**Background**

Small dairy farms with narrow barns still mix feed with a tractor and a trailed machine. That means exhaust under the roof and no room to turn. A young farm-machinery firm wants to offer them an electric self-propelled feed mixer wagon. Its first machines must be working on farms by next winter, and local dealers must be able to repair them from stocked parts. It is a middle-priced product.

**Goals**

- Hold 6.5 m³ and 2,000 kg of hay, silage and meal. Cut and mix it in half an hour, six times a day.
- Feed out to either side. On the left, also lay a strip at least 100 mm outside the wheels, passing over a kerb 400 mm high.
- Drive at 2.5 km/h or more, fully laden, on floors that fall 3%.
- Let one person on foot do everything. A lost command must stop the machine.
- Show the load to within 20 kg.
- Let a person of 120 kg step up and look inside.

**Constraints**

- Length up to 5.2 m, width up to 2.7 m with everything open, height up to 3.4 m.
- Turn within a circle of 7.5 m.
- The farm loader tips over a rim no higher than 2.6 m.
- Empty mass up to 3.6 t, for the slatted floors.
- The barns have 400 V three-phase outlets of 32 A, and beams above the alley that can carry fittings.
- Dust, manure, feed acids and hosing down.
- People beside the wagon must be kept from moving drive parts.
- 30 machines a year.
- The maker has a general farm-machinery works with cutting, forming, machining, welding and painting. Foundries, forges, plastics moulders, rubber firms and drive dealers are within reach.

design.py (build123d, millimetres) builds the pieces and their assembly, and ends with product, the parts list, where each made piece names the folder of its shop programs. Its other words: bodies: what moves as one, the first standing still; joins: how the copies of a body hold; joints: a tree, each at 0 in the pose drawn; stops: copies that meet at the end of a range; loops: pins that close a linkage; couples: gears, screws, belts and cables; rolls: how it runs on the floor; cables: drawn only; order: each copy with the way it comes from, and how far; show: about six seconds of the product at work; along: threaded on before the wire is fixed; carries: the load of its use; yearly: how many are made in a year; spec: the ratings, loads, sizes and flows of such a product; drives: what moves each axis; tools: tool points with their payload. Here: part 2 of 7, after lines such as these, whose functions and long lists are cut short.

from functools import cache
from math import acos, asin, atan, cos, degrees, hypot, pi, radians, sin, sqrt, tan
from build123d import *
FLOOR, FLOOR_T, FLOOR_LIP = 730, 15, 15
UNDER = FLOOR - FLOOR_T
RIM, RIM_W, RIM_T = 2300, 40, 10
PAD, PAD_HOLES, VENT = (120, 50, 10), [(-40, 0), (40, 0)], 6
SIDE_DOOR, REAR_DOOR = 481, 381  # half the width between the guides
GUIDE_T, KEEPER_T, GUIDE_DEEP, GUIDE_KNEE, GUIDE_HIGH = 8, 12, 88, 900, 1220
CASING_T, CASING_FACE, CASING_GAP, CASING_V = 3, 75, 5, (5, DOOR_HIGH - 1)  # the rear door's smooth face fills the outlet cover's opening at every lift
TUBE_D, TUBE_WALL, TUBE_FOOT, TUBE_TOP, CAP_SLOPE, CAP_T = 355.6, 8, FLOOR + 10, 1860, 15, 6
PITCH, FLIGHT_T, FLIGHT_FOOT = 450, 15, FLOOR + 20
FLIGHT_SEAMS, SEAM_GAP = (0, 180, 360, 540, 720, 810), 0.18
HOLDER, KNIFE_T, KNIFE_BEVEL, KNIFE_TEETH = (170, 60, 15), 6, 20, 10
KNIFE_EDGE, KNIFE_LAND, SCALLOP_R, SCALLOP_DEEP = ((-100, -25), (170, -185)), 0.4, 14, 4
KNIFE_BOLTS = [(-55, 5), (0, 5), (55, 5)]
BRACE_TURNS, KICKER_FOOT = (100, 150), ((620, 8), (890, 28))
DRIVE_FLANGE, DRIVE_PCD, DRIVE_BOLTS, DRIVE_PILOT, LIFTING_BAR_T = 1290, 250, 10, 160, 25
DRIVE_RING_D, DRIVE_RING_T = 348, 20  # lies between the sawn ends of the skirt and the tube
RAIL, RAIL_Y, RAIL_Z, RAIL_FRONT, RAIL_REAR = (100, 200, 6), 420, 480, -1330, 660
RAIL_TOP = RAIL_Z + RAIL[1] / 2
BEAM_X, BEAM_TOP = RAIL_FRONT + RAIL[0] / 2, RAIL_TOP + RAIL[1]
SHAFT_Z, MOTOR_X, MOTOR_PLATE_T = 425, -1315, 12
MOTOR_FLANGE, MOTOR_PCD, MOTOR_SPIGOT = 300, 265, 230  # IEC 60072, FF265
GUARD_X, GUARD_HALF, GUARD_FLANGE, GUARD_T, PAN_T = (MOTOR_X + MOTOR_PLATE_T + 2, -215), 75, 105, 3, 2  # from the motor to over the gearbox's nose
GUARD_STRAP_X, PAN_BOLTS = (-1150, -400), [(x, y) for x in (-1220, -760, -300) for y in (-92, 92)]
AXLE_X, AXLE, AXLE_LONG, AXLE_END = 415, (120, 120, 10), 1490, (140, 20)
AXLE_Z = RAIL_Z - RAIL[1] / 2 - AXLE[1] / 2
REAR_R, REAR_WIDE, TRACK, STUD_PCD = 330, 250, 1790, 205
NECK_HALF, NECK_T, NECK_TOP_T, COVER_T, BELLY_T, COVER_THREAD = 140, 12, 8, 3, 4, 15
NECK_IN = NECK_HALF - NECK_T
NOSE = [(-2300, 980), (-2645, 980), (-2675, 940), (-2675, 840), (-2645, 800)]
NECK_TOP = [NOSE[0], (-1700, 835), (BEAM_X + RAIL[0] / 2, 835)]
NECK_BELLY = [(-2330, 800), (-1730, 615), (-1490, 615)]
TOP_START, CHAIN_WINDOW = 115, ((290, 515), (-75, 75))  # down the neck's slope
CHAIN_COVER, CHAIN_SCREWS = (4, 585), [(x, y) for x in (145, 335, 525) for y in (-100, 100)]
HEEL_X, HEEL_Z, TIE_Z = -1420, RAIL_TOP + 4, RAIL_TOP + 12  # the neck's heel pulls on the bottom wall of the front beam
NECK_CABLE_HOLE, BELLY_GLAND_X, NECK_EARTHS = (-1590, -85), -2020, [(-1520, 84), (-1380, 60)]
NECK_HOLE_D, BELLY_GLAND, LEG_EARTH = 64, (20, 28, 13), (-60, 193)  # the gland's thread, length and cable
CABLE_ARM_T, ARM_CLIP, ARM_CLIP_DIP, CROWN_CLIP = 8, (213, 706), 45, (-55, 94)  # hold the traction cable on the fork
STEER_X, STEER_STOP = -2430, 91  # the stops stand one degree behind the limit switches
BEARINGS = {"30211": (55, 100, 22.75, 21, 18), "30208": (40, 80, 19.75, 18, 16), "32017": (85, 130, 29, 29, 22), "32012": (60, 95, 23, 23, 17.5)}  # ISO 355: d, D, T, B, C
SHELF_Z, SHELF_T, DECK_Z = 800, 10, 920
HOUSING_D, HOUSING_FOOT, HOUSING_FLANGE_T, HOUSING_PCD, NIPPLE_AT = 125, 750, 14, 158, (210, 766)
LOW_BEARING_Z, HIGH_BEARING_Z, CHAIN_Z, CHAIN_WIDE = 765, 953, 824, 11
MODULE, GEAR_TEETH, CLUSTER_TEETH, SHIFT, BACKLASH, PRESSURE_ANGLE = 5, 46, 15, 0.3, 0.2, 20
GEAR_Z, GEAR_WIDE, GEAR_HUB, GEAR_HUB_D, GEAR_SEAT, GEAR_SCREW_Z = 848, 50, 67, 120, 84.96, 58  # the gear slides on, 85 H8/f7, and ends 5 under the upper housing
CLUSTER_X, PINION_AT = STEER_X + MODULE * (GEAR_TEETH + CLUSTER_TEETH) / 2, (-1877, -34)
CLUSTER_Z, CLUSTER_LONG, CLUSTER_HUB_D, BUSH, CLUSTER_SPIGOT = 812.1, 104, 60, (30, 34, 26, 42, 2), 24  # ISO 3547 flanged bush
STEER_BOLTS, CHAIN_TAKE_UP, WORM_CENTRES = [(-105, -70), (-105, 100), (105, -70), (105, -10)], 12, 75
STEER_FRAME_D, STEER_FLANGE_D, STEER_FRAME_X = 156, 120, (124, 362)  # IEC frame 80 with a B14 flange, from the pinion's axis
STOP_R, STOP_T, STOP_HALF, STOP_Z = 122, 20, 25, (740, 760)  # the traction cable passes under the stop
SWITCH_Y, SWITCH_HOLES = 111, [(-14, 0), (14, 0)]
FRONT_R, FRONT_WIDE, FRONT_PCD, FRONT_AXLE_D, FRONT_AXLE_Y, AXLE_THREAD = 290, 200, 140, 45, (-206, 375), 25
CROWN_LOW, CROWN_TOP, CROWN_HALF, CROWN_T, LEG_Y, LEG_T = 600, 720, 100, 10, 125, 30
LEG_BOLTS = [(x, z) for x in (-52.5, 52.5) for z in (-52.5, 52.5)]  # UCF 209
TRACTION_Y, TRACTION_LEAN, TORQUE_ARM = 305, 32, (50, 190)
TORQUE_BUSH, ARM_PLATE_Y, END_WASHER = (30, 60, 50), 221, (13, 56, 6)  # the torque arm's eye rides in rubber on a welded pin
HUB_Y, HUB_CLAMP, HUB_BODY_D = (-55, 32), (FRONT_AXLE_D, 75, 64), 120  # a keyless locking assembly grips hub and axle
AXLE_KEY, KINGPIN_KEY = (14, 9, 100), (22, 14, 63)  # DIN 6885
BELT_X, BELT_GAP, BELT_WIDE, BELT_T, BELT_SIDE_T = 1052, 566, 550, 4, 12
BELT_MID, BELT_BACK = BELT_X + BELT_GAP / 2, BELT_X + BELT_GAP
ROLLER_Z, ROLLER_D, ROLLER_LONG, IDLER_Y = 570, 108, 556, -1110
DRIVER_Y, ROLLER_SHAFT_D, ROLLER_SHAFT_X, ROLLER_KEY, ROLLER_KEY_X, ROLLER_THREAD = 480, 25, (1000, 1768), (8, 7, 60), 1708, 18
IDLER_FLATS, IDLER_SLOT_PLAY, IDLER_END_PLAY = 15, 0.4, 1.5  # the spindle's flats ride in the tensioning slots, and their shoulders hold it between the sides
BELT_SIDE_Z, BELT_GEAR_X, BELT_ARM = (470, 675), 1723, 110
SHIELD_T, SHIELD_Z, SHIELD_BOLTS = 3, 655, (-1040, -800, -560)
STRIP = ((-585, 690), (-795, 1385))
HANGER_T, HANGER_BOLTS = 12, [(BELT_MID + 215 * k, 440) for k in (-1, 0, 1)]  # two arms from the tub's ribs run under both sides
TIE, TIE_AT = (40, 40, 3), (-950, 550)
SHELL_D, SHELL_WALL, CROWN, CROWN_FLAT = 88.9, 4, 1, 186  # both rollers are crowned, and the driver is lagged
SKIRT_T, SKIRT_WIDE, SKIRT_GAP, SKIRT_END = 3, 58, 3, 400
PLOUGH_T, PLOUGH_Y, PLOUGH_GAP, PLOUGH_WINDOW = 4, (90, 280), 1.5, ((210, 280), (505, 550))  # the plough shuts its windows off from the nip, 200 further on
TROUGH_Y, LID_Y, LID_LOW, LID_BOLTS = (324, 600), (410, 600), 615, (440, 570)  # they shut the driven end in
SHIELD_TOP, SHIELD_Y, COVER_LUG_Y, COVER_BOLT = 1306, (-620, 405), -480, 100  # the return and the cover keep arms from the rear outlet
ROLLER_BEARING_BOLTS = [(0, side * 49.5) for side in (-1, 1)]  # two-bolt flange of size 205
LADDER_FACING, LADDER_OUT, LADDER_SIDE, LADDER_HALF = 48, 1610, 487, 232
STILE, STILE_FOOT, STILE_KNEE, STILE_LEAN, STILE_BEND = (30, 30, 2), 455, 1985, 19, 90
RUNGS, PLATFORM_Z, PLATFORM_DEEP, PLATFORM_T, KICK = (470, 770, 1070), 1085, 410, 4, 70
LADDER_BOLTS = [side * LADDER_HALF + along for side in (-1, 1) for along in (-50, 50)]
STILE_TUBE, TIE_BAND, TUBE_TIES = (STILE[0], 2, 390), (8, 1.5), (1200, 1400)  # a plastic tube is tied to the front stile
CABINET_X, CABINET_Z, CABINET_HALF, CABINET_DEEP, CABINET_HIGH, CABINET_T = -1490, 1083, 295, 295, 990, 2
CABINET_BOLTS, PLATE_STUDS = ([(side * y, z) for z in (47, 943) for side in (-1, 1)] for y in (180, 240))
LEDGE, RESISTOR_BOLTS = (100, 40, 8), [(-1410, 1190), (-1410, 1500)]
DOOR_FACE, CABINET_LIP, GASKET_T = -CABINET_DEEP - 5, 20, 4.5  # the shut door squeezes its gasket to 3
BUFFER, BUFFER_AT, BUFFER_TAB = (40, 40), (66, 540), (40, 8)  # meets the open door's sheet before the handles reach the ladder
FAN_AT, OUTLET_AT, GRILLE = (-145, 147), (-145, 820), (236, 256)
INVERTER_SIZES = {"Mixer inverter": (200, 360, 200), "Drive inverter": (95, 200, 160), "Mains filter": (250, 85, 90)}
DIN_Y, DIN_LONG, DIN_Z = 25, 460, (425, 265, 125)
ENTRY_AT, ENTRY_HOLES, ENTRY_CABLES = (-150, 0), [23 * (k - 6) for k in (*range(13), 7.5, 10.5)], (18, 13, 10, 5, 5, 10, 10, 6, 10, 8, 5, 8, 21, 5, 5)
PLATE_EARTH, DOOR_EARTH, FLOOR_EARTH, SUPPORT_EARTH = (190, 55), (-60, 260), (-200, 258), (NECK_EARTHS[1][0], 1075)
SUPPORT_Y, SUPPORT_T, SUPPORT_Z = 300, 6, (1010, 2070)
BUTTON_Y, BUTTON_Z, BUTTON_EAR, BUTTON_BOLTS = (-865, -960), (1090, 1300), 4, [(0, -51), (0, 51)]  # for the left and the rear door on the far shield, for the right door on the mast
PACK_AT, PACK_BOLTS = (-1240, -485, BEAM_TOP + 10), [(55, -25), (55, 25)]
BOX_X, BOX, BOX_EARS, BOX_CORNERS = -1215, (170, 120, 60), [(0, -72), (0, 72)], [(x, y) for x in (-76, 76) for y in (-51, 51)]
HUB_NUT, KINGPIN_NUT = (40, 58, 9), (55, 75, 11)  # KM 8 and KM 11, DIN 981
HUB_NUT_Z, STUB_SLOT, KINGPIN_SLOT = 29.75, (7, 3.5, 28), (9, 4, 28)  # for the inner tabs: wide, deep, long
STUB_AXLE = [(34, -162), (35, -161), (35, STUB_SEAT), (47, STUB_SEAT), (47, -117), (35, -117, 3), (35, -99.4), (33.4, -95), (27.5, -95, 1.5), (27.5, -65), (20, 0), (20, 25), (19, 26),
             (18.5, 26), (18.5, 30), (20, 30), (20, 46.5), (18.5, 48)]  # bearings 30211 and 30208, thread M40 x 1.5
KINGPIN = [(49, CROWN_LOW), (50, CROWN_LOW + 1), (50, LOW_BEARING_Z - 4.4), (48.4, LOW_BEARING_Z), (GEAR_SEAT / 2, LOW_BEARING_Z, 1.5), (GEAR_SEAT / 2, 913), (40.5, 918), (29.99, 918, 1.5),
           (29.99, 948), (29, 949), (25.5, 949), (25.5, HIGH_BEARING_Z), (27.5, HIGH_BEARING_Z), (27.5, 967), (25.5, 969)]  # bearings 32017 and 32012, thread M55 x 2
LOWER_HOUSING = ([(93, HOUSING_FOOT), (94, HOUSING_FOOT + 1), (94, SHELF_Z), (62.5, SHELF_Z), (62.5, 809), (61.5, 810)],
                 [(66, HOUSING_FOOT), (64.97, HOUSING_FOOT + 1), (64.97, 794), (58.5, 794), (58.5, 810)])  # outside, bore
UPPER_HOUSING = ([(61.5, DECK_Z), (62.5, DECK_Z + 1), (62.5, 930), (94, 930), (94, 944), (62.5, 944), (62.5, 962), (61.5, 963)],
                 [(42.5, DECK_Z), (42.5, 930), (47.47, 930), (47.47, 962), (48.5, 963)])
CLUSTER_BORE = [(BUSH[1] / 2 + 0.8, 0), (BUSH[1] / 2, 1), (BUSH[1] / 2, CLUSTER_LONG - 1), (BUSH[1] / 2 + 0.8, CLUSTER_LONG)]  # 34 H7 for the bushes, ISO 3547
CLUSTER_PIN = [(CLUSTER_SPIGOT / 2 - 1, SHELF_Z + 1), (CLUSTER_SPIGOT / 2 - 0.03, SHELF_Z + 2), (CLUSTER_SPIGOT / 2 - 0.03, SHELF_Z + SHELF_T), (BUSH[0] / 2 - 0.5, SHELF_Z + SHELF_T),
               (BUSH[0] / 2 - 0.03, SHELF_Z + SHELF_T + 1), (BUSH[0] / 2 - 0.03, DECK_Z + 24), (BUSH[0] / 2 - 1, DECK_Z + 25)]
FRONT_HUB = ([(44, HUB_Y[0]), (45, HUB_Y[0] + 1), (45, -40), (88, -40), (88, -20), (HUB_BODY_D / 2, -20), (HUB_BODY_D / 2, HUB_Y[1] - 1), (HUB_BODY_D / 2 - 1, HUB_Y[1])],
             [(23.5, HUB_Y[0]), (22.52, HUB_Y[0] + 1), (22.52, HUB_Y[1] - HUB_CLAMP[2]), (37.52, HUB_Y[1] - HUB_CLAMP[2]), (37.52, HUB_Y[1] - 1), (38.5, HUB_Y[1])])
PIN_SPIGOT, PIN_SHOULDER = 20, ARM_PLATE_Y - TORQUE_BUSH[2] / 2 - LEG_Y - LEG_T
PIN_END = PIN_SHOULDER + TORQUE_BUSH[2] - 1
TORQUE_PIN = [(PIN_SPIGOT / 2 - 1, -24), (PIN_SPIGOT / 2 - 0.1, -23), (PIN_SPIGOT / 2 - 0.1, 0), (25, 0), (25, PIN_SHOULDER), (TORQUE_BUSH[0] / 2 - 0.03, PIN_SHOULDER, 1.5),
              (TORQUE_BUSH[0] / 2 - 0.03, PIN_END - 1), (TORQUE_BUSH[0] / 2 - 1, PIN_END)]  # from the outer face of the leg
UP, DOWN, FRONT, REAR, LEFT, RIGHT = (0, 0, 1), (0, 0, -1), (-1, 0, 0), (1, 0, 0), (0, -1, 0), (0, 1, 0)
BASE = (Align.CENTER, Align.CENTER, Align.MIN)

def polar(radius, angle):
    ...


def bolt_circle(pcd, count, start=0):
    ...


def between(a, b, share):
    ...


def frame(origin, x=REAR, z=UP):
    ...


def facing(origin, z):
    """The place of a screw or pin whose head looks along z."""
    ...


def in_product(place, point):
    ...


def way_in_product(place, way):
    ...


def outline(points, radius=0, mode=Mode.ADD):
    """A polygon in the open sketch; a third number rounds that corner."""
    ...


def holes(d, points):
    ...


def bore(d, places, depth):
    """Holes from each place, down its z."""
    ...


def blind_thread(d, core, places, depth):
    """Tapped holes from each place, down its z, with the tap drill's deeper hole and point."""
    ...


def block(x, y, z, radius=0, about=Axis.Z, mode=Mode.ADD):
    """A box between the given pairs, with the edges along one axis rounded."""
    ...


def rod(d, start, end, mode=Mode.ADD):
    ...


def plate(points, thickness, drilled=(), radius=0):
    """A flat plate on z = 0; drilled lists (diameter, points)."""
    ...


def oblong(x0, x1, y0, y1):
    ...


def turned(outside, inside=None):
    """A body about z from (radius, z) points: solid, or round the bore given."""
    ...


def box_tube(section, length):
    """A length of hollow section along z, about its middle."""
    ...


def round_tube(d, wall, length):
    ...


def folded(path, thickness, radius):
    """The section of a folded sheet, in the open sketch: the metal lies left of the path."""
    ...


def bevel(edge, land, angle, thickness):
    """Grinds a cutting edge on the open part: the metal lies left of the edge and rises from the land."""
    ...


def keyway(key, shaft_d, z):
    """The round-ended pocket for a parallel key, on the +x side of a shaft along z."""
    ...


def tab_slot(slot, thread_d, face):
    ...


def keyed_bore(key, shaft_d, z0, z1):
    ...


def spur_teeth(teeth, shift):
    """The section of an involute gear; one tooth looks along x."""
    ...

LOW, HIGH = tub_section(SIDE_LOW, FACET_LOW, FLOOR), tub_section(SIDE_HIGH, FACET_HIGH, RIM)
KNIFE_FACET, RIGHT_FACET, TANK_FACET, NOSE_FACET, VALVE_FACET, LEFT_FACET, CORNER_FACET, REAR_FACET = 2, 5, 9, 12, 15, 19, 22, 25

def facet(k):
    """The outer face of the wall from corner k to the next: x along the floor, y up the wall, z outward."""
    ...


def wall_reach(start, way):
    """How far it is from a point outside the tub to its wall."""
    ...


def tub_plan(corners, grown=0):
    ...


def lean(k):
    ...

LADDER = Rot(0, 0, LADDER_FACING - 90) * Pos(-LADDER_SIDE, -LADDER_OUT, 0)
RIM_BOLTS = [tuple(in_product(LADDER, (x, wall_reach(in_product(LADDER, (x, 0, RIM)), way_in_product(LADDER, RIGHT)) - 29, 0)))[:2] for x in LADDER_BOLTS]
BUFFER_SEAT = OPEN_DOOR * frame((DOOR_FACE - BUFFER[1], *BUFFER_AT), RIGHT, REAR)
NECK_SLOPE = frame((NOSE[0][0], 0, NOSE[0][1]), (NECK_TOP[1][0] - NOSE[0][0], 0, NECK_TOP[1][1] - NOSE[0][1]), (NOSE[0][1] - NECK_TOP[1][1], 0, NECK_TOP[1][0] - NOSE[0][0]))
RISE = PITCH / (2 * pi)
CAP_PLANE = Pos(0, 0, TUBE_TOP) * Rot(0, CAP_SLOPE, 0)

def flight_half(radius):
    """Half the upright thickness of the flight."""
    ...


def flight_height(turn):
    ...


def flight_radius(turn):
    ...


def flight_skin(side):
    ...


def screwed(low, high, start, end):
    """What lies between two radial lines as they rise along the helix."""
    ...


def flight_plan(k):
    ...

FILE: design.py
def flight(k):
    with BuildPart() as part:
        add(screwed(flight_skin(-1), flight_skin(1), -5, FLIGHT_SEAMS[k + 1] - FLIGHT_SEAMS[k] + 5))
        extrude(flight_plan(k), PITCH, both=True, mode=Mode.INTERSECT)
    return part.part


@cache
def make_first_flight():
    return flight(0)


@cache
def make_second_flight():
    return flight(1)


@cache
def make_third_flight():
    return flight(2)


@cache
def make_fourth_flight():
    return flight(3)


@cache
def make_top_flight():
    return flight(4)


@cache
def make_auger_skirt():
    return round_tube(TUBE_D, TUBE_WALL, DRIVE_FLANGE - TUBE_FOOT)


@cache
def make_auger_tube():
    with BuildPart() as part:
        with Locations((0, 0, DRIVE_FLANGE + DRIVE_RING_T)):
            add(round_tube(TUBE_D, TUBE_WALL, TUBE_TOP - DRIVE_FLANGE + 100))
        split(bisect_by=Plane(CAP_PLANE), keep=Keep.BOTTOM)
    return part.part


DRIVE_RING_BORE = [(DRIVE_PILOT / 2 + 1, 0), (DRIVE_PILOT / 2 + 0.1, 1), (DRIVE_PILOT / 2 + 0.1, DRIVE_RING_T)]


@cache
def make_drive_ring():
    """Both faces and the pilot are turned; the faces set the auger's height and squareness, and both seams lie outside."""
    with BuildPart() as part:
        add(turned([(DRIVE_RING_D / 2, 0), (DRIVE_RING_D / 2, DRIVE_RING_T)], DRIVE_RING_BORE))
        bore(17.5, [(x, y, DRIVE_RING_T) for x, y in bolt_circle(DRIVE_PCD, DRIVE_BOLTS)], DRIVE_RING_T)
    return part.part


@cache
def make_lifting_bar():
    return plate([(-20, -167.7), (0, -169.6), (20, -168.6), (20, 168.6), (0, 169.6), (-20, 167.7)], LIFTING_BAR_T, [(16, [(0, 0)])])  # M16, takes an eye bolt for the 435 kg of the auger


@cache
def make_auger_cap():
    return plate(oblong(-190, 190, -184, 184), CAP_T, [(17.5, [(0, 0)])], 182)


def holder_place(turn):
    """On the flight's outer edge, tangent to it and lifted clear of its twist."""
    radius = flight_radius(turn) - HOLDER[1] / 2 - 8
    tangent = frame((radius, 0, 0), (0, radius, RISE), (0, -RISE, radius))
    corner = in_product(tangent, (HOLDER[0] / 2 - 3, HOLDER[1] / 2 - 1, 0))
    lift = RISE * atan(corner.Y / corner.X) + flight_half(hypot(corner.X, corner.Y)) - corner.Z
    return Rot(0, 0, turn) * Pos(0, 0, flight_height(turn) + lift + 0.05) * tangent


@cache
def make_knife_holder():
    return plate(oblong(-HOLDER[0] / 2, HOLDER[0] / 2, -HOLDER[1] / 2, HOLDER[1] / 2), HOLDER[2], [(12, KNIFE_BOLTS)], 6)  # M12


KNIFE_OUTWARD = Vector(UP).cross(Vector(KNIFE_EDGE[0]) - Vector(KNIFE_EDGE[1])).normalized()
SCALLOPS = [Vector(between(*KNIFE_EDGE, (k + 1) / (KNIFE_TEETH + 1))) + KNIFE_OUTWARD * (SCALLOP_R - SCALLOP_DEEP) for k in range(KNIFE_TEETH)]


@cache
def make_auger_knife():
    """The bevel follows the edge into every scallop."""
    with BuildPart() as part:
        with BuildSketch():
            outline([*KNIFE_EDGE, (185, -160, 10), (95, 30, 15), (-100, 30, 15)])
            holes(2 * SCALLOP_R, SCALLOPS)
            holes(13, KNIFE_BOLTS)
        extrude(amount=KNIFE_T)
        bevel(KNIFE_EDGE, KNIFE_LAND, KNIFE_BEVEL, KNIFE_T)
        for centre in SCALLOPS:
            with Locations(centre + Vector(0, 0, KNIFE_LAND)):
                Cone(SCALLOP_R, SCALLOP_R + KNIFE_T / tan(radians(KNIFE_BEVEL)), KNIFE_T, rotation=(0, 0, -120), align=BASE, mode=Mode.SUBTRACT)
    return part.part


BRACE_T, BRACE_REACH = 10, 640


@cache
def make_flight_brace():
    """Stands radially under the lowest flight; its face on the low side lies in the radial plane."""
    r = TUBE_D / 2 + 0.1
    return plate([(r, -flight_half(r) - 0.1), (BRACE_REACH, -flight_half(BRACE_REACH) - 0.1), (BRACE_REACH, -25), (r, -115)], BRACE_T)


KICKER_ENDS = [Vector(*polar(*foot)) for foot in KICKER_FOOT]
KICKER_WAY = (KICKER_ENDS[1] - KICKER_ENDS[0]).normalized()


@cache
def make_kicker():
    """Throws the feed out of the doors; its foot follows the flight."""
    length = (KICKER_ENDS[1] - KICKER_ENDS[0]).length
    foot = []
    for along in (0, length / 2, length):
        p = KICKER_ENDS[0] + KICKER_WAY * along
        foot.append((along, flight_height(degrees(atan(p.Y / p.X))) + flight_half(p.length) + 0.2))
    with BuildPart() as part:
        with BuildSketch():
            with BuildLine():
                ThreePointArc(*foot)
                Polyline(foot[2], (length, foot[2][1] + 90), (length - 40, foot[2][1] + 90), (0, foot[0][1] + 15), foot[0])
            make_face()
        extrude(amount=BRACE_T)
    return part.part


# ---------------------------------------------------------------- frame
RAIL_LONG, RAIL_MID = RAIL_REAR - RAIL_FRONT, (RAIL_REAR + RAIL_FRONT) / 2


@cache
def make_frame_rail():
    with BuildPart() as part:
        add(box_tube(RAIL, RAIL_LONG))
        bore(6, [facing((-RAIL[0] / 2, y, BOX_X - RAIL_MID), FRONT) for _, y in BOX_EARS], RAIL[2])  # M6
    return part.part


@cache
def make_front_beam():
    return box_tube(RAIL, 2 * RAIL_Y + RAIL[0])


@cache
def make_rear_beam():
    with BuildPart() as part:
        add(box_tube(RAIL, 2 * RAIL_Y - RAIL[0]))
        bore(VENT, [facing((0, RAIL[1] / 2, 0), RIGHT)], RAIL[2])
    return part.part


@cache
def make_end_cap():
    return plate(oblong(3 - RAIL[0] / 2, RAIL[0] / 2 - 3, 3 - RAIL[1] / 2, RAIL[1] / 2 - 3), 4, [(6, [(0, -80)])], 9)


@cache
def make_frame_gusset():
    return plate([(0, 14), (14, 0), (200, 0), (200, 15), (15, 180), (0, 180)], 10)


@cache
def make_motor_plate():
    half, top = RAIL_Y - RAIL[0] / 2, RAIL_TOP - SHAFT_Z
    edge = [(-half, top), (-half, -40), (-150, -165, 60), (150, -165, 60), (half, -40), (half, top)]
    return plate(edge, MOTOR_PLATE_T, [(MOTOR_SPIGOT + 0.4, [(0, 0)]), (13.5, bolt_circle(MOTOR_PCD, 4, 45)), (70, [(-290, 70), (290, 70)])])


@cache
def make_shaft_guard():
    with BuildPart() as part:
        with BuildSketch(Plane.YZ.offset(GUARD_X[0])):
            half = [(GUARD_FLANGE, -GUARD_HALF), (GUARD_HALF, -GUARD_HALF), (GUARD_HALF, GUARD_HALF)]
            folded(half + [(-y, z) for y, z in half[::-1]], GUARD_T, 3)
        extrude(amount=GUARD_X[1] - GUARD_X[0])
        bore(6.6, [(*at, -GUARD_HALF) for at in PAN_BOLTS], GUARD_T)
    return part.part


@cache
def make_guard_pan():
    """Shuts the guard from below, and comes off for a new shear bolt."""
    return plate(oblong(*GUARD_X, -GUARD_FLANGE, GUARD_FLANGE), PAN_T, [(6.6, PAN_BOLTS)], 6)


@cache
def make_guard_strap():
    half = RAIL_Y - RAIL[0] / 2
    return plate(oblong(-half, half, GUARD_HALF, GUARD_HALF + 40), 6)


@cache
def make_pack_shelf():
    return plate(oblong(-70, 85, -50, 60), 10, [(11, PACK_BOLTS)], 8)


@cache
def make_axle_tube():
    with BuildPart() as part:
        add(box_tube(AXLE, AXLE_LONG))
        bore(VENT, [facing((AXLE[0] / 2, 0, 0), REAR)], AXLE[2])  # at half height, where bending leaves no stress
    return part.part


@cache
def make_axle_end():
    """Seats the collar of the stub axle."""
    half = AXLE_END[0] / 2
    return plate(oblong(-half, half, -half, half), AXLE_END[1], [(2 * STUB_AXLE[1][0] + 2, [(0, REAR_R - AXLE_Z)])], 20)


@cache
def make_axle_saddle():
    x, z = AXLE[0] / 2, AXLE[1] / 2
    return plate([(x, z - 20), (x, 25 - z), (x + 15, 25 - z), (x + 110, z - 15), (x + 110, z), (x + 15, z)], 10)


@cache
def make_stub_axle():
    with BuildPart() as part:
        add(turned(STUB_AXLE))
        tab_slot(STUB_SLOT, HUB_NUT[0], HUB_NUT_Z)
    return part.part


# ---------------------------------------------------------------- neck
def on_line(line, x):
    """The point of a sloping line at x, and the way that its underside faces."""
    (x0, z0), (x1, z1) = line
    return (x, z0 + (z1 - z0) * (x - x0) / (x1 - x0)), (z1 - z0, x0 - x1)


NOSE_SCREWS = [((-2345, NOSE[0][1]), (0, 1)), ((-2600, NOSE[0][1]), (0, 1)), ((NOSE[2][0], 915), (-1, 0)), ((NOSE[2][0], 865), (-1, 0))]
BELLY_SCREWS = [on_line(NECK_BELLY[:2], x) for x in (-2250, -2020, -1790)] + [on_line(NECK_BELLY[1:], x) for x in (-1530,)]


def cover_screws(screws, lift):
    """Places on a cover that lies on the edges of both neck sides."""
    return [facing((x, side * (NECK_HALF - NECK_T / 2), z), (dx, 0, dz)) * Pos(0, 0, lift) for side in (-1, 1) for (x, z), (dx, dz) in screws]


@cache
def make_neck_side():
    notch = [(HEEL_X, HEEL_Z, 20), (RAIL_FRONT, HEEL_Z), (RAIL_FRONT, BEAM_TOP), (NECK_TOP[2][0], BEAM_TOP)]
    with BuildPart() as part:
        with BuildSketch():
            outline([NOSE[0], *((*p, 8) for p in NOSE[1:]), (*NECK_BELLY[0], 40), (*NECK_BELLY[1], 20), NECK_BELLY[2], *notch, NECK_TOP[2], (*NECK_TOP[1], 12)])
        extrude(amount=NECK_T)
        blind_thread(6, 5, [facing((*at, NECK_T / 2), (*way, 0)) for at, way in NOSE_SCREWS + BELLY_SCREWS], COVER_THREAD)  # M6
    return part.part


@cache
def make_neck_top():
    start = in_product(NECK_SLOPE, (TOP_START, 0, 0))
    with BuildPart() as part:
        with BuildSketch(Plane.XZ):
            folded([*NECK_TOP[:0:-1], (start.X, start.Z)], NECK_TOP_T, 12)
        extrude(amount=NECK_IN, both=True)
        with BuildSketch(Plane(NECK_SLOPE)):
            outline(oblong(*CHAIN_WINDOW[0], *CHAIN_WINDOW[1]), 30)  # the chain is laid, joined and oiled through it
            with Locations(*CHAIN_SCREWS):
                Circle(3)  # M6
        extrude(amount=-NECK_TOP_T, mode=Mode.SUBTRACT)
        bore(NECK_HOLE_D, [Pos(*NECK_CABLE_HOLE, NECK_TOP[1][1])], NECK_TOP_T)
        bore(6, [Pos(*at, NECK_TOP[1][1]) for at in NECK_EARTHS], NECK_TOP_T)  # M6
    return part.part


@cache
def make_chain_cover():
    (front, rear), half = CHAIN_COVER, NECK_HALF + 4
    return plate([(front, -half), (rear, -half, 60), (rear, half, 60), (front, half)], COVER_T, [(6.6, CHAIN_SCREWS)])


@cache
def make_neck_tie():
    x, z = NECK_BELLY[2]
    with BuildPart() as part:
        with BuildSketch(Plane.XZ):
            folded([(x + 5, z), (HEEL_X, TIE_Z), (RAIL_FRONT, TIE_Z)], NECK_TOP_T, 12)
        extrude(amount=NECK_IN, both=True)
    return part.part


@cache
def make_neck_shelf():
    drilled = [(HOUSING_D + 0.4, [(STEER_X, 0)]), (100, [PINION_AT]), (CLUSTER_SPIGOT, [(CLUSTER_X, 0)]), (10, [(STEER_X + x, y) for x, y in bolt_circle(HOUSING_PCD, 6)]),  # M10
               (8, [(PINION_AT[0] + x, PINION_AT[1] + y) for x, y in STEER_BOLTS]), (4, [(STEER_X + x, side * SWITCH_Y) for side in (-1, 1) for x, _ in SWITCH_HOLES])]  # M8, M4
    front, (x, y) = NOSE[4][0] + 5, PINION_AT
    short = x + STEER_FRAME_X[0] - CHAIN_TAKE_UP - 7  # ends before the steering motor's frame
    return plate([(front, -NECK_IN), (x + 125, -NECK_IN), (x + 125, y + 8), (short, y + 18), (short, NECK_IN), (front, NECK_IN)], SHELF_T, drilled)


@cache
def make_bearing_deck():
    return plate(oblong(-130, 200, -NECK_IN, NECK_IN), SHELF_T, [(HOUSING_D + 0.4, [(0, 0)]), (BUSH[0] + 0.2, [(CLUSTER_X - STEER_X, 0)]), (10, bolt_circle(HOUSING_PCD, 6))])  # M10


@cache
def make_steering_stop():
    return plate(oblong(-STOP_HALF, STOP_HALF, STOP_Z[0], SHELF_Z), STOP_T)


@cache
def make_nose_cover():
    with BuildPart() as part:
        with BuildSketch(Plane.XZ):
            folded(NOSE[::-1], COVER_T, 4)
        extrude(amount=NECK_HALF + 4, both=True)
        bore(6.6, cover_screws(NOSE_SCREWS, COVER_T), COVER_T)
    return part.part


def belly_hole():
    (x, z), (dx, dz) = on_line(NECK_BELLY[:2], BELLY_GLAND_X)
    return facing((x, 0, z), (dx, 0, dz)) * Pos(0, 0, BELLY_T)


@cache
def make_belly_cover():
    with BuildPart() as part:
        with BuildSketch(Plane.XZ):
            folded([NECK_BELLY[2], NECK_BELLY[1], on_line(NECK_BELLY[:2], -2285)[0]], BELLY_T, 6)
        extrude(amount=NECK_HALF + 4, both=True)
        bore(6.6, cover_screws(BELLY_SCREWS, BELLY_T), BELLY_T)
        bore(BELLY_GLAND[0] + 0.5, [belly_hole()], BELLY_T)
    return part.part


NIPPLE = facing((*polar(LOWER_HOUSING[0][1][0], NIPPLE_AT[0]), NIPPLE_AT[1]), (*polar(1, NIPPLE_AT[0]), 0))
NIPPLE_THREAD, NIPPLE_BORE = 10, 32


@cache
def make_lower_housing():
    with BuildPart() as part:
        add(turned(*LOWER_HOUSING))
        bore(11, [(x, y, SHELF_Z) for x, y in bolt_circle(HOUSING_PCD, 6)], SHELF_Z - HOUSING_FOOT)
        bore(5, [NIPPLE], NIPPLE_BORE)  # leads grease in between the seal and the bearing
        bore(6, [NIPPLE], NIPPLE_THREAD)  # M6
    return part.part


@cache
def make_upper_housing():
    with BuildPart() as part:
        add(turned(*UPPER_HOUSING))
        bore(11, [(x, y, DECK_Z + SHELF_T + HOUSING_FLANGE_T) for x, y in bolt_circle(HOUSING_PCD, 6)], HOUSING_FLANGE_T)
    return part.part


CLUSTER_FACE = (GEAR_Z - 2 - CLUSTER_Z, GEAR_Z + GEAR_WIDE + 2 - CLUSTER_Z)
PIN_THREAD = 24


@cache
def make_cluster_pinion():
    with BuildPart() as part:
        extrude(Pos(0, 0, CLUSTER_FACE[0]) * spur_teeth(CLUSTER_TEETH, SHIFT), CLUSTER_FACE[1] - CLUSTER_FACE[0])
        rod(CLUSTER_HUB_D, (0, 0, 0), (0, 0, CLUSTER_LONG))
        add(turned(CLUSTER_BORE), mode=Mode.SUBTRACT)
    return part.part


@cache
def make_cluster_pin():
    with BuildPart() as part:
        add(turned(CLUSTER_PIN))
        blind_thread(12, 10.2, [facing((0, 0, CLUSTER_PIN[0][1]), DOWN)], PIN_THREAD)  # M12
    return part.part


# ---------------------------------------------------------------- fork
KINGPIN_KEY_Z, KINGPIN_RUN_OUT = GEAR_Z + 3 + KINGPIN_KEY[2] / 2, 16
KINGPIN_WAY = (*KINGPIN_KEY[:2], KINGPIN_KEY[2] + KINGPIN_RUN_OUT)  # runs out past the seat, so that the key goes in from above
KINGPIN_SPACER = (95, 4, GEAR_Z - LOW_BEARING_Z - BEARINGS["32017"][3])  # stands on the lower cone and carries the gear
KINGPIN_HOLE = 2 * KINGPIN[1][0] + 0.2
AXLE_SPACER = (57, 5.6, LEG_Y + LEG_T + 3 + HUB_Y[0])  # the left bearing is gripped between it and the end washer, and takes the side loads


@cache
def make_kingpin():
    with BuildPart() as part:
        add(turned(KINGPIN))
        keyway(KINGPIN_WAY, GEAR_SEAT, KINGPIN_KEY_Z + KINGPIN_RUN_OUT / 2)
        tab_slot(KINGPIN_SLOT, KINGPIN_NUT[0], HIGH_BEARING_Z)
    return part.part


@cache
def make_kingpin_spacer():
    return round_tube(*KINGPIN_SPACER)


@cache
def make_kingpin_gear():
    with BuildPart() as part:
        extrude(spur_teeth(GEAR_TEETH, -SHIFT), GEAR_WIDE)
        rod(GEAR_HUB_D, (0, 0, 0), (0, 0, GEAR_HUB))
        keyed_bore(KINGPIN_KEY, GEAR_SEAT, 0, GEAR_HUB)
        add(turned([(GEAR_SEAT / 2 + 1, 0), (GEAR_SEAT / 2 - 1, 2)]), mode=Mode.SUBTRACT)
        rod(8, (0, 0, GEAR_SCREW_Z), (GEAR_HUB_D, 0, GEAR_SCREW_Z), Mode.SUBTRACT)  # M8, bears on the key
    return part.part


@cache
def make_fork_crown():
    with BuildPart() as part:
        with BuildSketch(Plane.XZ):
            folded([(CROWN_HALF, CROWN_LOW), (CROWN_HALF, CROWN_TOP), (-CROWN_HALF, CROWN_TOP), (-CROWN_HALF, CROWN_LOW)], CROWN_T, 16)
        extrude(amount=LEG_Y, both=True)
        bore(KINGPIN_HOLE, [(0, 0, CROWN_TOP)], CROWN_T)
        bore(8, [(*CROWN_CLIP, CROWN_TOP)], CROWN_T)  # M8
    return part.part


@cache
def make_crown_floor():
    return plate(oblong(CROWN_T - CROWN_HALF, CROWN_HALF - CROWN_T, -LEG_Y, LEG_Y), CROWN_T, [(KINGPIN_HOLE, [(0, 0)]), (10, [(60, 90)])])


@cache
def make_fork_leg():
    top, knee = CROWN_TOP - FRONT_R, CROWN_LOW - FRONT_R
    edge = [(-80, -80, 20), (80, -80, 20), (CROWN_HALF + 8, knee), (CROWN_HALF + 8, top, 20), (-CROWN_HALF - 8, top, 20), (-CROWN_HALF - 8, knee)]
    way_in = HUB_CLAMP[1] + 3  # for the hub's locking assembly and its key
    return plate(edge, LEG_T, [(way_in, [(0, 0)]), (PIN_SPIGOT, [TORQUE_ARM]), (14, LEG_BOLTS), (6, [LEG_EARTH])])  # M14, M6


@cache
def make_torque_pin():
    with BuildPart() as part:
        add(turned(TORQUE_PIN))
        blind_thread(12, 10.2, [Pos(0, 0, PIN_END)], AXLE_THREAD)  # M12
    return part.part


@cache
def make_end_washer():
    return ring(*END_WASHER)


@cache
def make_cable_arm():
    """Holds the traction cable's loop outside the circle that the legs sweep."""
    x, z = ARM_CLIP
    return plate([(CROWN_HALF, 640), (x + 13, z - 16, 12), (x + 13, z + 15, 12), (CROWN_HALF, 690)], CABLE_ARM_T, [(8, [ARM_CLIP])])  # M8


@cache
def make_switch_flag():
    return plate([(56, 0), (72, 0), (116, 8), (116, 65), (100, 65), (100, 22), (90, 16), (56, 16)], 8)


@cache
def make_stop_lug():
    face = STOP_HALF * sin(radians(STEER_STOP)) - STOP_R * cos(radians(STEER_STOP))
    return plate(oblong(face, 72, CROWN_TOP, STOP_Z[1]), STOP_T)

@cache
def make_front_axle():
    with BuildPart() as part:
        rod(FRONT_AXLE_D, (0, 0, FRONT_AXLE_Y[0]), (0, 0, FRONT_AXLE_Y[1]))
        keyway(AXLE_KEY, FRONT_AXLE_D, TRACTION_Y)
        blind_thread(12, 10.2, [facing((0, 0, y), way) for y, way in zip(FRONT_AXLE_Y, (DOWN, UP))], AXLE_THREAD)  # M12
    return part.part


@cache
def make_front_hub():
    with BuildPart() as part:
        add(turned(*FRONT_HUB))
        bore(12, [(x, y, -20) for x, y in bolt_circle(FRONT_PCD, 6)], 20)  # M12
    return part.part


@cache
def make_axle_spacer():
    return round_tube(*AXLE_SPACER)


# ---------------------------------------------------------------- belt
BELT_TOP = ROLLER_Z + ROLLER_D / 2
FAR_SHIELD_BOLTS = (*SHIELD_BOLTS, 150)
STRIP_BOLTS = [(y + 30, z) for y, z in (between(*STRIP, (k + 0.5) / 7) for k in range(7))]


@cache
def make_belt_side():
    (low, high), slot = BELT_SIDE_Z, (IDLER_FLATS + IDLER_SLOT_PLAY) / 2
    with BuildPart() as part:
        with BuildSketch():
            outline([(IDLER_Y + 20, low), (DRIVER_Y + 140, low, 20), (DRIVER_Y + 140, high, 20), (IDLER_Y, high), (IDLER_Y - 45, ROLLER_Z + 40), (IDLER_Y - 45, ROLLER_Z - 40)])
            outline(oblong(IDLER_Y - 80, IDLER_Y + 40, ROLLER_Z - slot, ROLLER_Z + slot), IDLER_FLATS / 2, Mode.SUBTRACT)  # tensioning slot
            outline(oblong(DRIVER_Y - 15, DRIVER_Y + 15, ROLLER_Z - 15, high + 30), 14, Mode.SUBTRACT)
            holes(10, [(DRIVER_Y + y, ROLLER_Z) for _, y in ROLLER_BEARING_BOLTS])  # M10
            holes(10, [(DRIVER_Y + BELT_ARM, ROLLER_Z)])  # M10
            outline(oblong(*PLOUGH_WINDOW[0], *PLOUGH_WINDOW[1]), 15, Mode.SUBTRACT)  # lets out what the plough sweeps aside
            holes(8, [(y, SHIELD_Z) for y in FAR_SHIELD_BOLTS + LID_BOLTS])  # M8
        extrude(amount=BELT_SIDE_T)
    return part.part


@cache
def make_belt_bed():
    with BuildPart() as part:
        with BuildSketch():
            folded([(BELT_BACK, BELT_TOP - 45), (BELT_BACK, BELT_TOP - 0.5), (BELT_X, BELT_TOP - 0.5), (BELT_X, BELT_TOP - 45)], 3, 4)
        extrude(amount=DRIVER_Y - IDLER_Y - 170)
    return part.part


@cache
def make_belt_hanger():
    knee, seat = BELT_X - BELT_SIDE_T - 12, BELT_SIDE_Z[0]
    edge = [(700, UNDER - 90), (700, UNDER - 10), (knee, UNDER - 10, 40), (knee, seat, 10), (BELT_BACK + BELT_SIDE_T, seat), (BELT_BACK + BELT_SIDE_T, seat - 60, 15),
            (930, seat - 120, 80), (860, UNDER - 90, 40)]
    return plate(edge, HANGER_T, [(13.5, HANGER_BOLTS)])


@cache
def make_belt_bearer():
    """Ties the two sides together under the belt, and is bolted to a hanger."""
    seat = BELT_SIDE_Z[0]
    half = [(BELT_GAP / 2 + BELT_SIDE_T, seat - 60, 10), (BELT_GAP / 2 + BELT_SIDE_T, seat), (BELT_GAP / 2, seat), (BELT_GAP / 2, seat + 25)]
    return plate([*((BELT_MID + x, *rest) for x, *rest in half), *((BELT_MID - x, *rest) for x, *rest in half[::-1])], HANGER_T, [(12, HANGER_BOLTS)])  # M12


@cache
def make_belt_tie():
    with BuildPart() as part:
        add(box_tube(TIE, BELT_GAP))
        bore(VENT, [facing((0, -TIE[1] / 2, 0), LEFT)], TIE[2])
    return part.part


@cache
def make_belt_skirt():
    """Slopes from a side out over the edge of the belt."""
    return plate(oblong(IDLER_Y, SKIRT_END, 0, SKIRT_WIDE), SKIRT_T)


@cache
def make_belt_plough():
    """Sweeps the inside of the returning belt before it meets the driver."""
    (tip, back), half, foot = PLOUGH_Y, BELT_WIDE / 2 - 1, ROLLER_Z - ROLLER_D / 2 + PLOUGH_GAP
    with BuildPart() as part:
        with BuildSketch(Plane.XY.offset(foot)):
            folded([(BELT_MID - half, back), (BELT_MID, tip), (BELT_MID + half, back)], PLOUGH_T, 4)
        extrude(amount=BELT_TOP - 3.5 - foot)
    return part.part


@cache
def make_roller_trough():
    """Runs under and behind the driver, between the sides; crumbs drop through the gap to the bearer."""
    (start, end), (low, high) = TROUGH_Y, BELT_SIDE_Z
    with BuildPart() as part:
        with BuildSketch():
            folded([(start, low), (end, low), (end, high)], SHIELD_T, 3)
        extrude(amount=BELT_GAP)
    return part.part


@cache
def make_roller_lid():
    """Covers the driver from above, and the slots through which it is laid in."""
    half, top = BELT_GAP / 2 + BELT_SIDE_T, BELT_SIDE_Z[1] + 3
    with BuildPart() as part:
        with BuildSketch(Plane.XZ.offset(-LID_Y[1])):
            folded([(-half, LID_LOW), (-half, top), (half, top), (half, LID_LOW)], SHIELD_T, 3)
        extrude(amount=LID_Y[1] - LID_Y[0])
        bore(9, [facing((side * (half + SHIELD_T), y, SHIELD_Z), (side, 0, 0)) for side in (-1, 1) for y in LID_BOLTS], SHIELD_T)
    return part.part


@cache
def make_jack_lug():
    return plate([(0, -20), (32, -20, 8), (32, 20, 8), (0, 20)], 12, [(10, [(17, 0)])])  # M10


@cache
def make_roller_shell():
    return round_tube(SHELL_D, SHELL_WALL, ROLLER_LONG)


@cache
def make_roller_disc():
    with BuildPart() as part:
        with BuildSketch():
            Circle(SHELL_D / 2 - SHELL_WALL - 0.1)
            Circle(ROLLER_SHAFT_D / 2 + 0.1, mode=Mode.SUBTRACT)
            holes(8, [(27, 0)])  # vent
        extrude(amount=8)
    return part.part


@cache
def make_roller_shaft():
    with BuildPart() as part:
        rod(ROLLER_SHAFT_D, (0, 0, ROLLER_SHAFT_X[0]), (0, 0, ROLLER_SHAFT_X[1]))
        keyway(ROLLER_KEY, ROLLER_SHAFT_D, ROLLER_KEY_X)
        blind_thread(8, 6.8, [Pos(0, 0, ROLLER_SHAFT_X[1])], ROLLER_THREAD)  # M8
    return part.part


@cache
def make_near_shield():
    wall = [(wall_reach((BELT_X - BELT_SIDE_T - SHIELD_T, -RIM, z), RIGHT) - RIM - 12, z) for z in (1398, 1105)]
    ends, foot = (-1108, -420), SHIELD_Z - 19
    eye = [(-1125, 1398), (-1080, 1475, 18), (-1035, 1398)]
    edge = [(ends[0], foot + 10), (-1200, 1050, 30), (-1135, 1398), *eye, *wall, (ends[1], 985), (ends[1], foot + 10)]
    with BuildPart() as part:
        add(plate(edge, SHIELD_T, [(9, [(y, SHIELD_Z) for y in SHIELD_BOLTS]), (6.6, STRIP_BOLTS), (20, [(-1080, 1428)])]))
        with BuildSketch(Plane.YZ.offset(ends[0])):
            folded([(foot + 10, SHIELD_T), (foot, SHIELD_T), (foot, -22)], SHIELD_T, 3)
        extrude(amount=ends[1] - ends[0])
    return part.part


@cache
def make_shield_strip():
    (y0, z0), (y1, z1) = STRIP
    return plate([(y0 - 65, z0), (y0 + 50, z0), (y1 + 50, z1), (y1 - 65, z1)], SHIELD_T, [(6.6, STRIP_BOLTS)], 5)


def rear_wall(y, z):
    return RIM - wall_reach((RIM, y, z), FRONT)


@cache
def make_far_shield():
    x, (knee, end), top = BELT_BACK + BELT_SIDE_T, SHIELD_Y, SHIELD_TOP
    foot, head = rear_wall(end, FLOOR + 15) + 8, rear_wall(end, top) + 8
    with BuildPart() as part:
        with BuildSketch(Plane.XY.offset(SHIELD_Z - 18)):
            folded([(foot, end), (x, end), (x, -1185)], SHIELD_T, 3)
        extrude(amount=top - SHIELD_Z + 18)
        with BuildSketch(Plane.YZ.offset(x)):
            outline([(knee, top), (-1185, 1130), (-1185, top)])
        extrude(amount=SHIELD_T, mode=Mode.SUBTRACT)
        with BuildSketch(Plane.XZ.offset(-end)):
            outline([(foot, FLOOR + 15), (head, top), (foot, top)])  # follows the tub
        extrude(amount=-SHIELD_T, mode=Mode.SUBTRACT)
        block((foot, x + 10), (end - 40, end + 10), (SHIELD_Z - 20, BELT_SIDE_Z[1]), mode=Mode.SUBTRACT)  # stands on the belt's sides
        bore(9, [facing((x + SHIELD_T, y, SHIELD_Z), REAR) for y in FAR_SHIELD_BOLTS], SHIELD_T)
        bore(6.6, [facing((x + SHIELD_T, y, BUTTON_Z[0] + up), REAR) for y in BUTTON_Y for _, up in BUTTON_BOLTS], SHIELD_T)
    return part.part


COVER_LUG = frame((rear_wall(COVER_LUG_Y, SHIELD_TOP), COVER_LUG_Y, SHIELD_TOP), facet(REAR_FACET - 1).x_dir.cross(Vector(UP)))


@cache
def make_outlet_cover():
    top = SHIELD_TOP + SHIELD_T
    wall, share, slant = rear_wall(0, top), (top - FLOOR) / (RIM - FLOOR), hypot(1, lean(REAR_FACET))
    with BuildPart() as part:
        with BuildSketch():
            outline(oblong(BELT_X, BELT_BACK + BELT_SIDE_T + SHIELD_T / 2, SHIELD_Y[0], SHIELD_Y[1] + SHIELD_T / 2))
            add(tub_plan([a + (b - a) * share for a, b in zip(LOW, HIGH)], 8), mode=Mode.SUBTRACT)
            outline(oblong(BELT_X, wall + (CASING_FACE + CASING_GAP) * slant, -REAR_DOOR, REAR_DOOR), mode=Mode.SUBTRACT)  # the door's casing slides here
            for side in (-1, 1):
                outline(oblong(BELT_X, wall + (GUIDE_DEEP + CASING_GAP) * slant, side * (REAR_DOOR - 3), side * (REAR_DOOR + GUIDE_T + 3)), mode=Mode.SUBTRACT)
            holes(9, [tuple(in_product(COVER_LUG, (COVER_BOLT, 0, 0)))[:2]])
        extrude(amount=SHIELD_T)
    return part.part


@cache
def make_cover_lug():
    """An angle whose short leg lies on the tub's wall."""
    with BuildPart() as part:
        with BuildSketch(Plane.XZ):
            folded([(COVER_BOLT + 22, 0), (0, 0), (-50 * lean(REAR_FACET - 1), -50)], 8, 12)
        extrude(amount=25, both=True)
        bore(8, [(COVER_BOLT, 0, 0)], 8)  # M8
    return part.part


# ---------------------------------------------------------------- ladder; in its frame x runs along the rungs and y toward the tub
STILE_TOP = RIM - STILE[1] / 2 * sin(radians(STILE_LEAN))
STILE_PATH = [(0, 0, STILE_FOOT), (0, 0, STILE_KNEE), (0, (STILE_TOP - STILE_KNEE) * tan(radians(STILE_LEAN)), STILE_TOP)]
PLATFORM_HALF, TREAD_UNDER = LADDER_HALF + STILE[0] / 2, PLATFORM_Z - PLATFORM_T


@cache
def make_ladder_stile():
    with BuildPart() as part:
        with BuildLine() as path:
            FilletPolyline(*STILE_PATH, radius=STILE_BEND)
        with BuildSketch(Plane(STILE_PATH[0])):
            RectangleRounded(*STILE[:2], 2 * STILE[2])
            RectangleRounded(STILE[0] - 2 * STILE[2], STILE[1] - 2 * STILE[2], STILE[2], mode=Mode.SUBTRACT)
        sweep(path=path.line)
    return part.part


@cache
def make_ladder_rung():
    with BuildPart() as part:
        add(box_tube(STILE, 2 * LADDER_HALF - STILE[0]))
        bore(VENT, [facing((0, -STILE[1] / 2, 0), LEFT)], STILE[2])
    return part.part


@cache
def make_ladder_head():
    corners = [in_product(LADDER, (*p, 0)) for p in oblong(LADDER_BOLTS[0] - 18, LADDER_BOLTS[-1] + 18, 82, 360)]
    with BuildPart() as part:
        with BuildSketch():
            outline([(p.X, p.Y) for p in corners], 10)
            add(tub_plan(HIGH, 12), mode=Mode.SUBTRACT)
            holes(9, RIM_BOLTS)
        extrude(amount=6)
    return part.part


@cache
def make_platform():
    corner = 2 * PLATFORM_T + 4
    with BuildPart() as part:
        with BuildSketch(Plane.YZ.offset(-PLATFORM_HALF + corner)):
            folded([(STILE[1] / 2, 0), (PLATFORM_DEEP, 0), (PLATFORM_DEEP, KICK)], PLATFORM_T, 4)
        extrude(amount=2 * PLATFORM_HALF - corner)
        with BuildSketch(Plane.XZ.offset(corner - PLATFORM_DEEP)):
            folded([(-PLATFORM_HALF, KICK), (-PLATFORM_HALF, 0), (0, 0)], PLATFORM_T, 4)
        extrude(amount=PLATFORM_DEEP - corner - STILE[1] / 2)
        with BuildSketch():
            with Locations((5, PLATFORM_DEEP / 2)):
                with GridLocations(45, 45, 10, 8):
                    Circle(8)
        extrude(amount=PLATFORM_T, mode=Mode.SUBTRACT)
    return part.part


@cache
def make_platform_gusset():
    inward = way_in_product(LADDER, RIGHT)
    top, low = (wall_reach(in_product(LADDER, (PLATFORM_HALF, 0, z)), inward) - 0.1 for z in (TREAD_UNDER, TREAD_UNDER - 70))
    back = STILE[1] / 2
    with BuildPart() as part:
        with BuildSketch():
            with BuildLine():
                Polyline((back + 20, TREAD_UNDER - 210), (back, TREAD_UNDER - 210), (back, TREAD_UNDER), (top, TREAD_UNDER), (low, TREAD_UNDER - 70))
                RadiusArc((low, TREAD_UNDER - 70), (back + 20, TREAD_UNDER - 210), -480)
            make_face()
        extrude(amount=6)
    return part.part


@cache
def make_platform_bearer():
    start, inward = in_product(LADDER, (2 - PLATFORM_HALF, 0, 0)), way_in_product(LADDER, RIGHT)
    return plate(oblong(STILE[1] / 2, (-SUPPORT_Y - start.Y) / inward.Y, TREAD_UNDER - 55, TREAD_UNDER), 6)


@cache
def make_buffer_tab():
    """Lies on the front stile, and is bent to face the cabinet's open door."""
    (wide, thick), seat = BUFFER_TAB, LADDER.inverse() * BUFFER_SEAT
    middle, along, face = seat.position, way_in_product(seat, FRONT), -STILE[1] / 2 - BUFFER_TAB[1]
    tip, knee = middle + along * wide / 2, middle + along * (face - middle.Y) / along.Y
    with BuildPart() as part:
        with BuildSketch(Plane.XY.offset(middle.Z)):
            folded([(tip.X, tip.Y), (knee.X, face), (10 - LADDER_HALF, face)], thick, thick)
        extrude(amount=wide / 2, both=True)
        bore(8, [seat], thick)  # M8
    return part.part


@cache
def make_door_buffer():
    d, long = BUFFER
    return turned([(4, -10), (4, 0), (d / 2, 0), (d / 2, long - 2), (d / 2 - 2, long)])


@cache
def make_stile_tube():
    return round_tube(*STILE_TUBE)


@cache
def make_tube_tie():
    """Runs round the stile, on whose axis it stands, and the tube."""
    (wide, thick), half = TIE_BAND, STILE[0] / 2
    with BuildPart() as part:
        with BuildSketch():
            for grown, mode in ((thick, Mode.ADD), (0, Mode.SUBTRACT)):
                r, corner = half + grown, 2 * STILE[2] + grown
                outline([(-r, -r, corner), (STILE_TUBE[0] + r, -r, r - 0.1), (STILE_TUBE[0] + r, r, r - 0.1), (-r, r, corner)], mode=mode)
            with Locations((half, half + 3)):
                Rectangle(10, 6)  # its head
        extrude(amount=wide)
    return part.part


# ---------------------------------------------------------------- cabinet; its origin is the middle of its back's lower edge
def grille_screws(at):
    return [(at[0] + x * (GRILLE[0] / 2 - 12), at[1] + z * (GRILLE[1] / 2 - 12)) for x in (-1, 1) for z in (-1, 1)]


def device_screws(name):
    """The holes of an inverter or filter, from its middle."""
    wide, high, _ = INVERTER_SIZES[name]
    return [(side * (wide / 2 + 10), 0) for side in (-1, 1)] if wide > high else [(0, side * (high / 2 + 10)) for side in (-1, 1)]


DIN_SCREWS = [(side * (DIN_LONG / 2 - 10), 0) for side in (-1, 1)]
ENTRY_SCREWS = [(x, y) for x in (-26, 26) for y in (-160, 160)]
HANDSET_BOLTS = [(-1385, 1530), (-1385, 1612)]
HOLDER_X, HOLDER_Z, HOLDER_DEEP, HOLDER_LIP = (-1420, -1358), (1230, 1670), 45, 150


@cache
def make_cabinet_support():
    inner = SUPPORT_Y - SUPPORT_T
    wall = [(wall_reach((-RIM, inner, z), REAR) - RIM - 0.1, z) for z in SUPPORT_Z]
    return plate([(CABINET_X, SUPPORT_Z[0]), *wall, (CABINET_X, SUPPORT_Z[1])], SUPPORT_T, [(6, [*HANDSET_BOLTS, *RESISTOR_BOLTS, SUPPORT_EARTH])])  # M6


@cache
def make_cabinet_bar():
    return plate(oblong(SUPPORT_T - SUPPORT_Y, SUPPORT_Y - SUPPORT_T, -30, 30), 10, [(10, [(y, 0) for y, _ in CABINET_BOLTS[:2]])])  # M10


@cache
def make_cabinet_ledge():
    """The cabinet stands on it while its bolts go in."""
    ahead, behind, thick = LEDGE
    return plate([(-ahead, SUPPORT_T - SUPPORT_Y, 20), (behind, SUPPORT_T - SUPPORT_Y), (behind, SUPPORT_Y - SUPPORT_T), (-ahead, SUPPORT_Y - SUPPORT_T, 20)], thick)


@cache
def make_handset_holder():
    with BuildPart() as part:
        with BuildSketch(Plane.XY.offset(HOLDER_Z[0])):
            folded([(HOLDER_X[1], -HOLDER_DEEP), (HOLDER_X[1], 0), (HOLDER_X[0], 0), (HOLDER_X[0], -HOLDER_DEEP)], 3, 3)
        extrude(amount=HOLDER_Z[1] - HOLDER_Z[0])
        with BuildSketch(Plane.YZ.offset(HOLDER_X[0])):
            outline([(-HOLDER_DEEP, HOLDER_Z[0]), (4 - HOLDER_DEEP, HOLDER_Z[0]), (-HOLDER_DEEP, HOLDER_Z[0] + 4)])  # clears the bend of the cup
        extrude(amount=HOLDER_X[1] - HOLDER_X[0], mode=Mode.SUBTRACT)
        bore(6.6, [facing((x, 0, z), RIGHT) for x, z in HANDSET_BOLTS], 3)
    return part.part


@cache
def make_holder_cup():
    """The floor and the front lip of the holder."""
    with BuildPart() as part:
        with BuildSketch(Plane.YZ.offset(HOLDER_X[0])):
            folded([(-HOLDER_DEEP - 3, HOLDER_Z[0] + HOLDER_LIP), (-HOLDER_DEEP - 3, HOLDER_Z[0] - 3), (0, HOLDER_Z[0] - 3)], 3, 3)
        extrude(amount=HOLDER_X[1] - HOLDER_X[0])
    return part.part


@cache
def make_cabinet_body():
    lip = CABINET_HALF - CABINET_LIP
    with BuildPart() as part:
        with BuildSketch(Plane.XY.offset(CABINET_T)):
            folded([(-CABINET_DEEP, -lip), (-CABINET_DEEP, -CABINET_HALF), (0, -CABINET_HALF), (0, CABINET_HALF), (-CABINET_DEEP, CABINET_HALF), (-CABINET_DEEP, lip)], CABINET_T, 2)
        extrude(amount=CABINET_HIGH - 2 * CABINET_T)
        for (x, z), side in ((FAN_AT, -1), (OUTLET_AT, 1)):
            block((x - 92, x + 92), (side * CABINET_HALF - 5, side * CABINET_HALF + 5), (z - 100, z + 100), 4, Axis.Y, Mode.SUBTRACT)
            bore(3.8, [facing((sx, side * CABINET_HALF, sz), (0, side, 0)) for sx, sz in grille_screws((x, z))], CABINET_T)
        bore(11, [facing((0, y, z), REAR) for y, z in CABINET_BOLTS], CABINET_T)
    return part.part


@cache
def make_cabinet_roof():
    return plate(oblong(-CABINET_DEEP, 0, -CABINET_HALF, CABINET_HALF), CABINET_T, radius=4)


@cache
def make_cabinet_floor():
    x, y = ENTRY_AT
    with BuildPart() as part:
        add(plate(oblong(-CABINET_DEEP, 0, -CABINET_HALF, CABINET_HALF), CABINET_T, [(3.8, [(x + a, y + b) for a, b in ENTRY_SCREWS])], 4))
        block((x - 17, x + 17), (y - 150, y + 150), (0, CABINET_T), 4, mode=Mode.SUBTRACT)
    return part.part
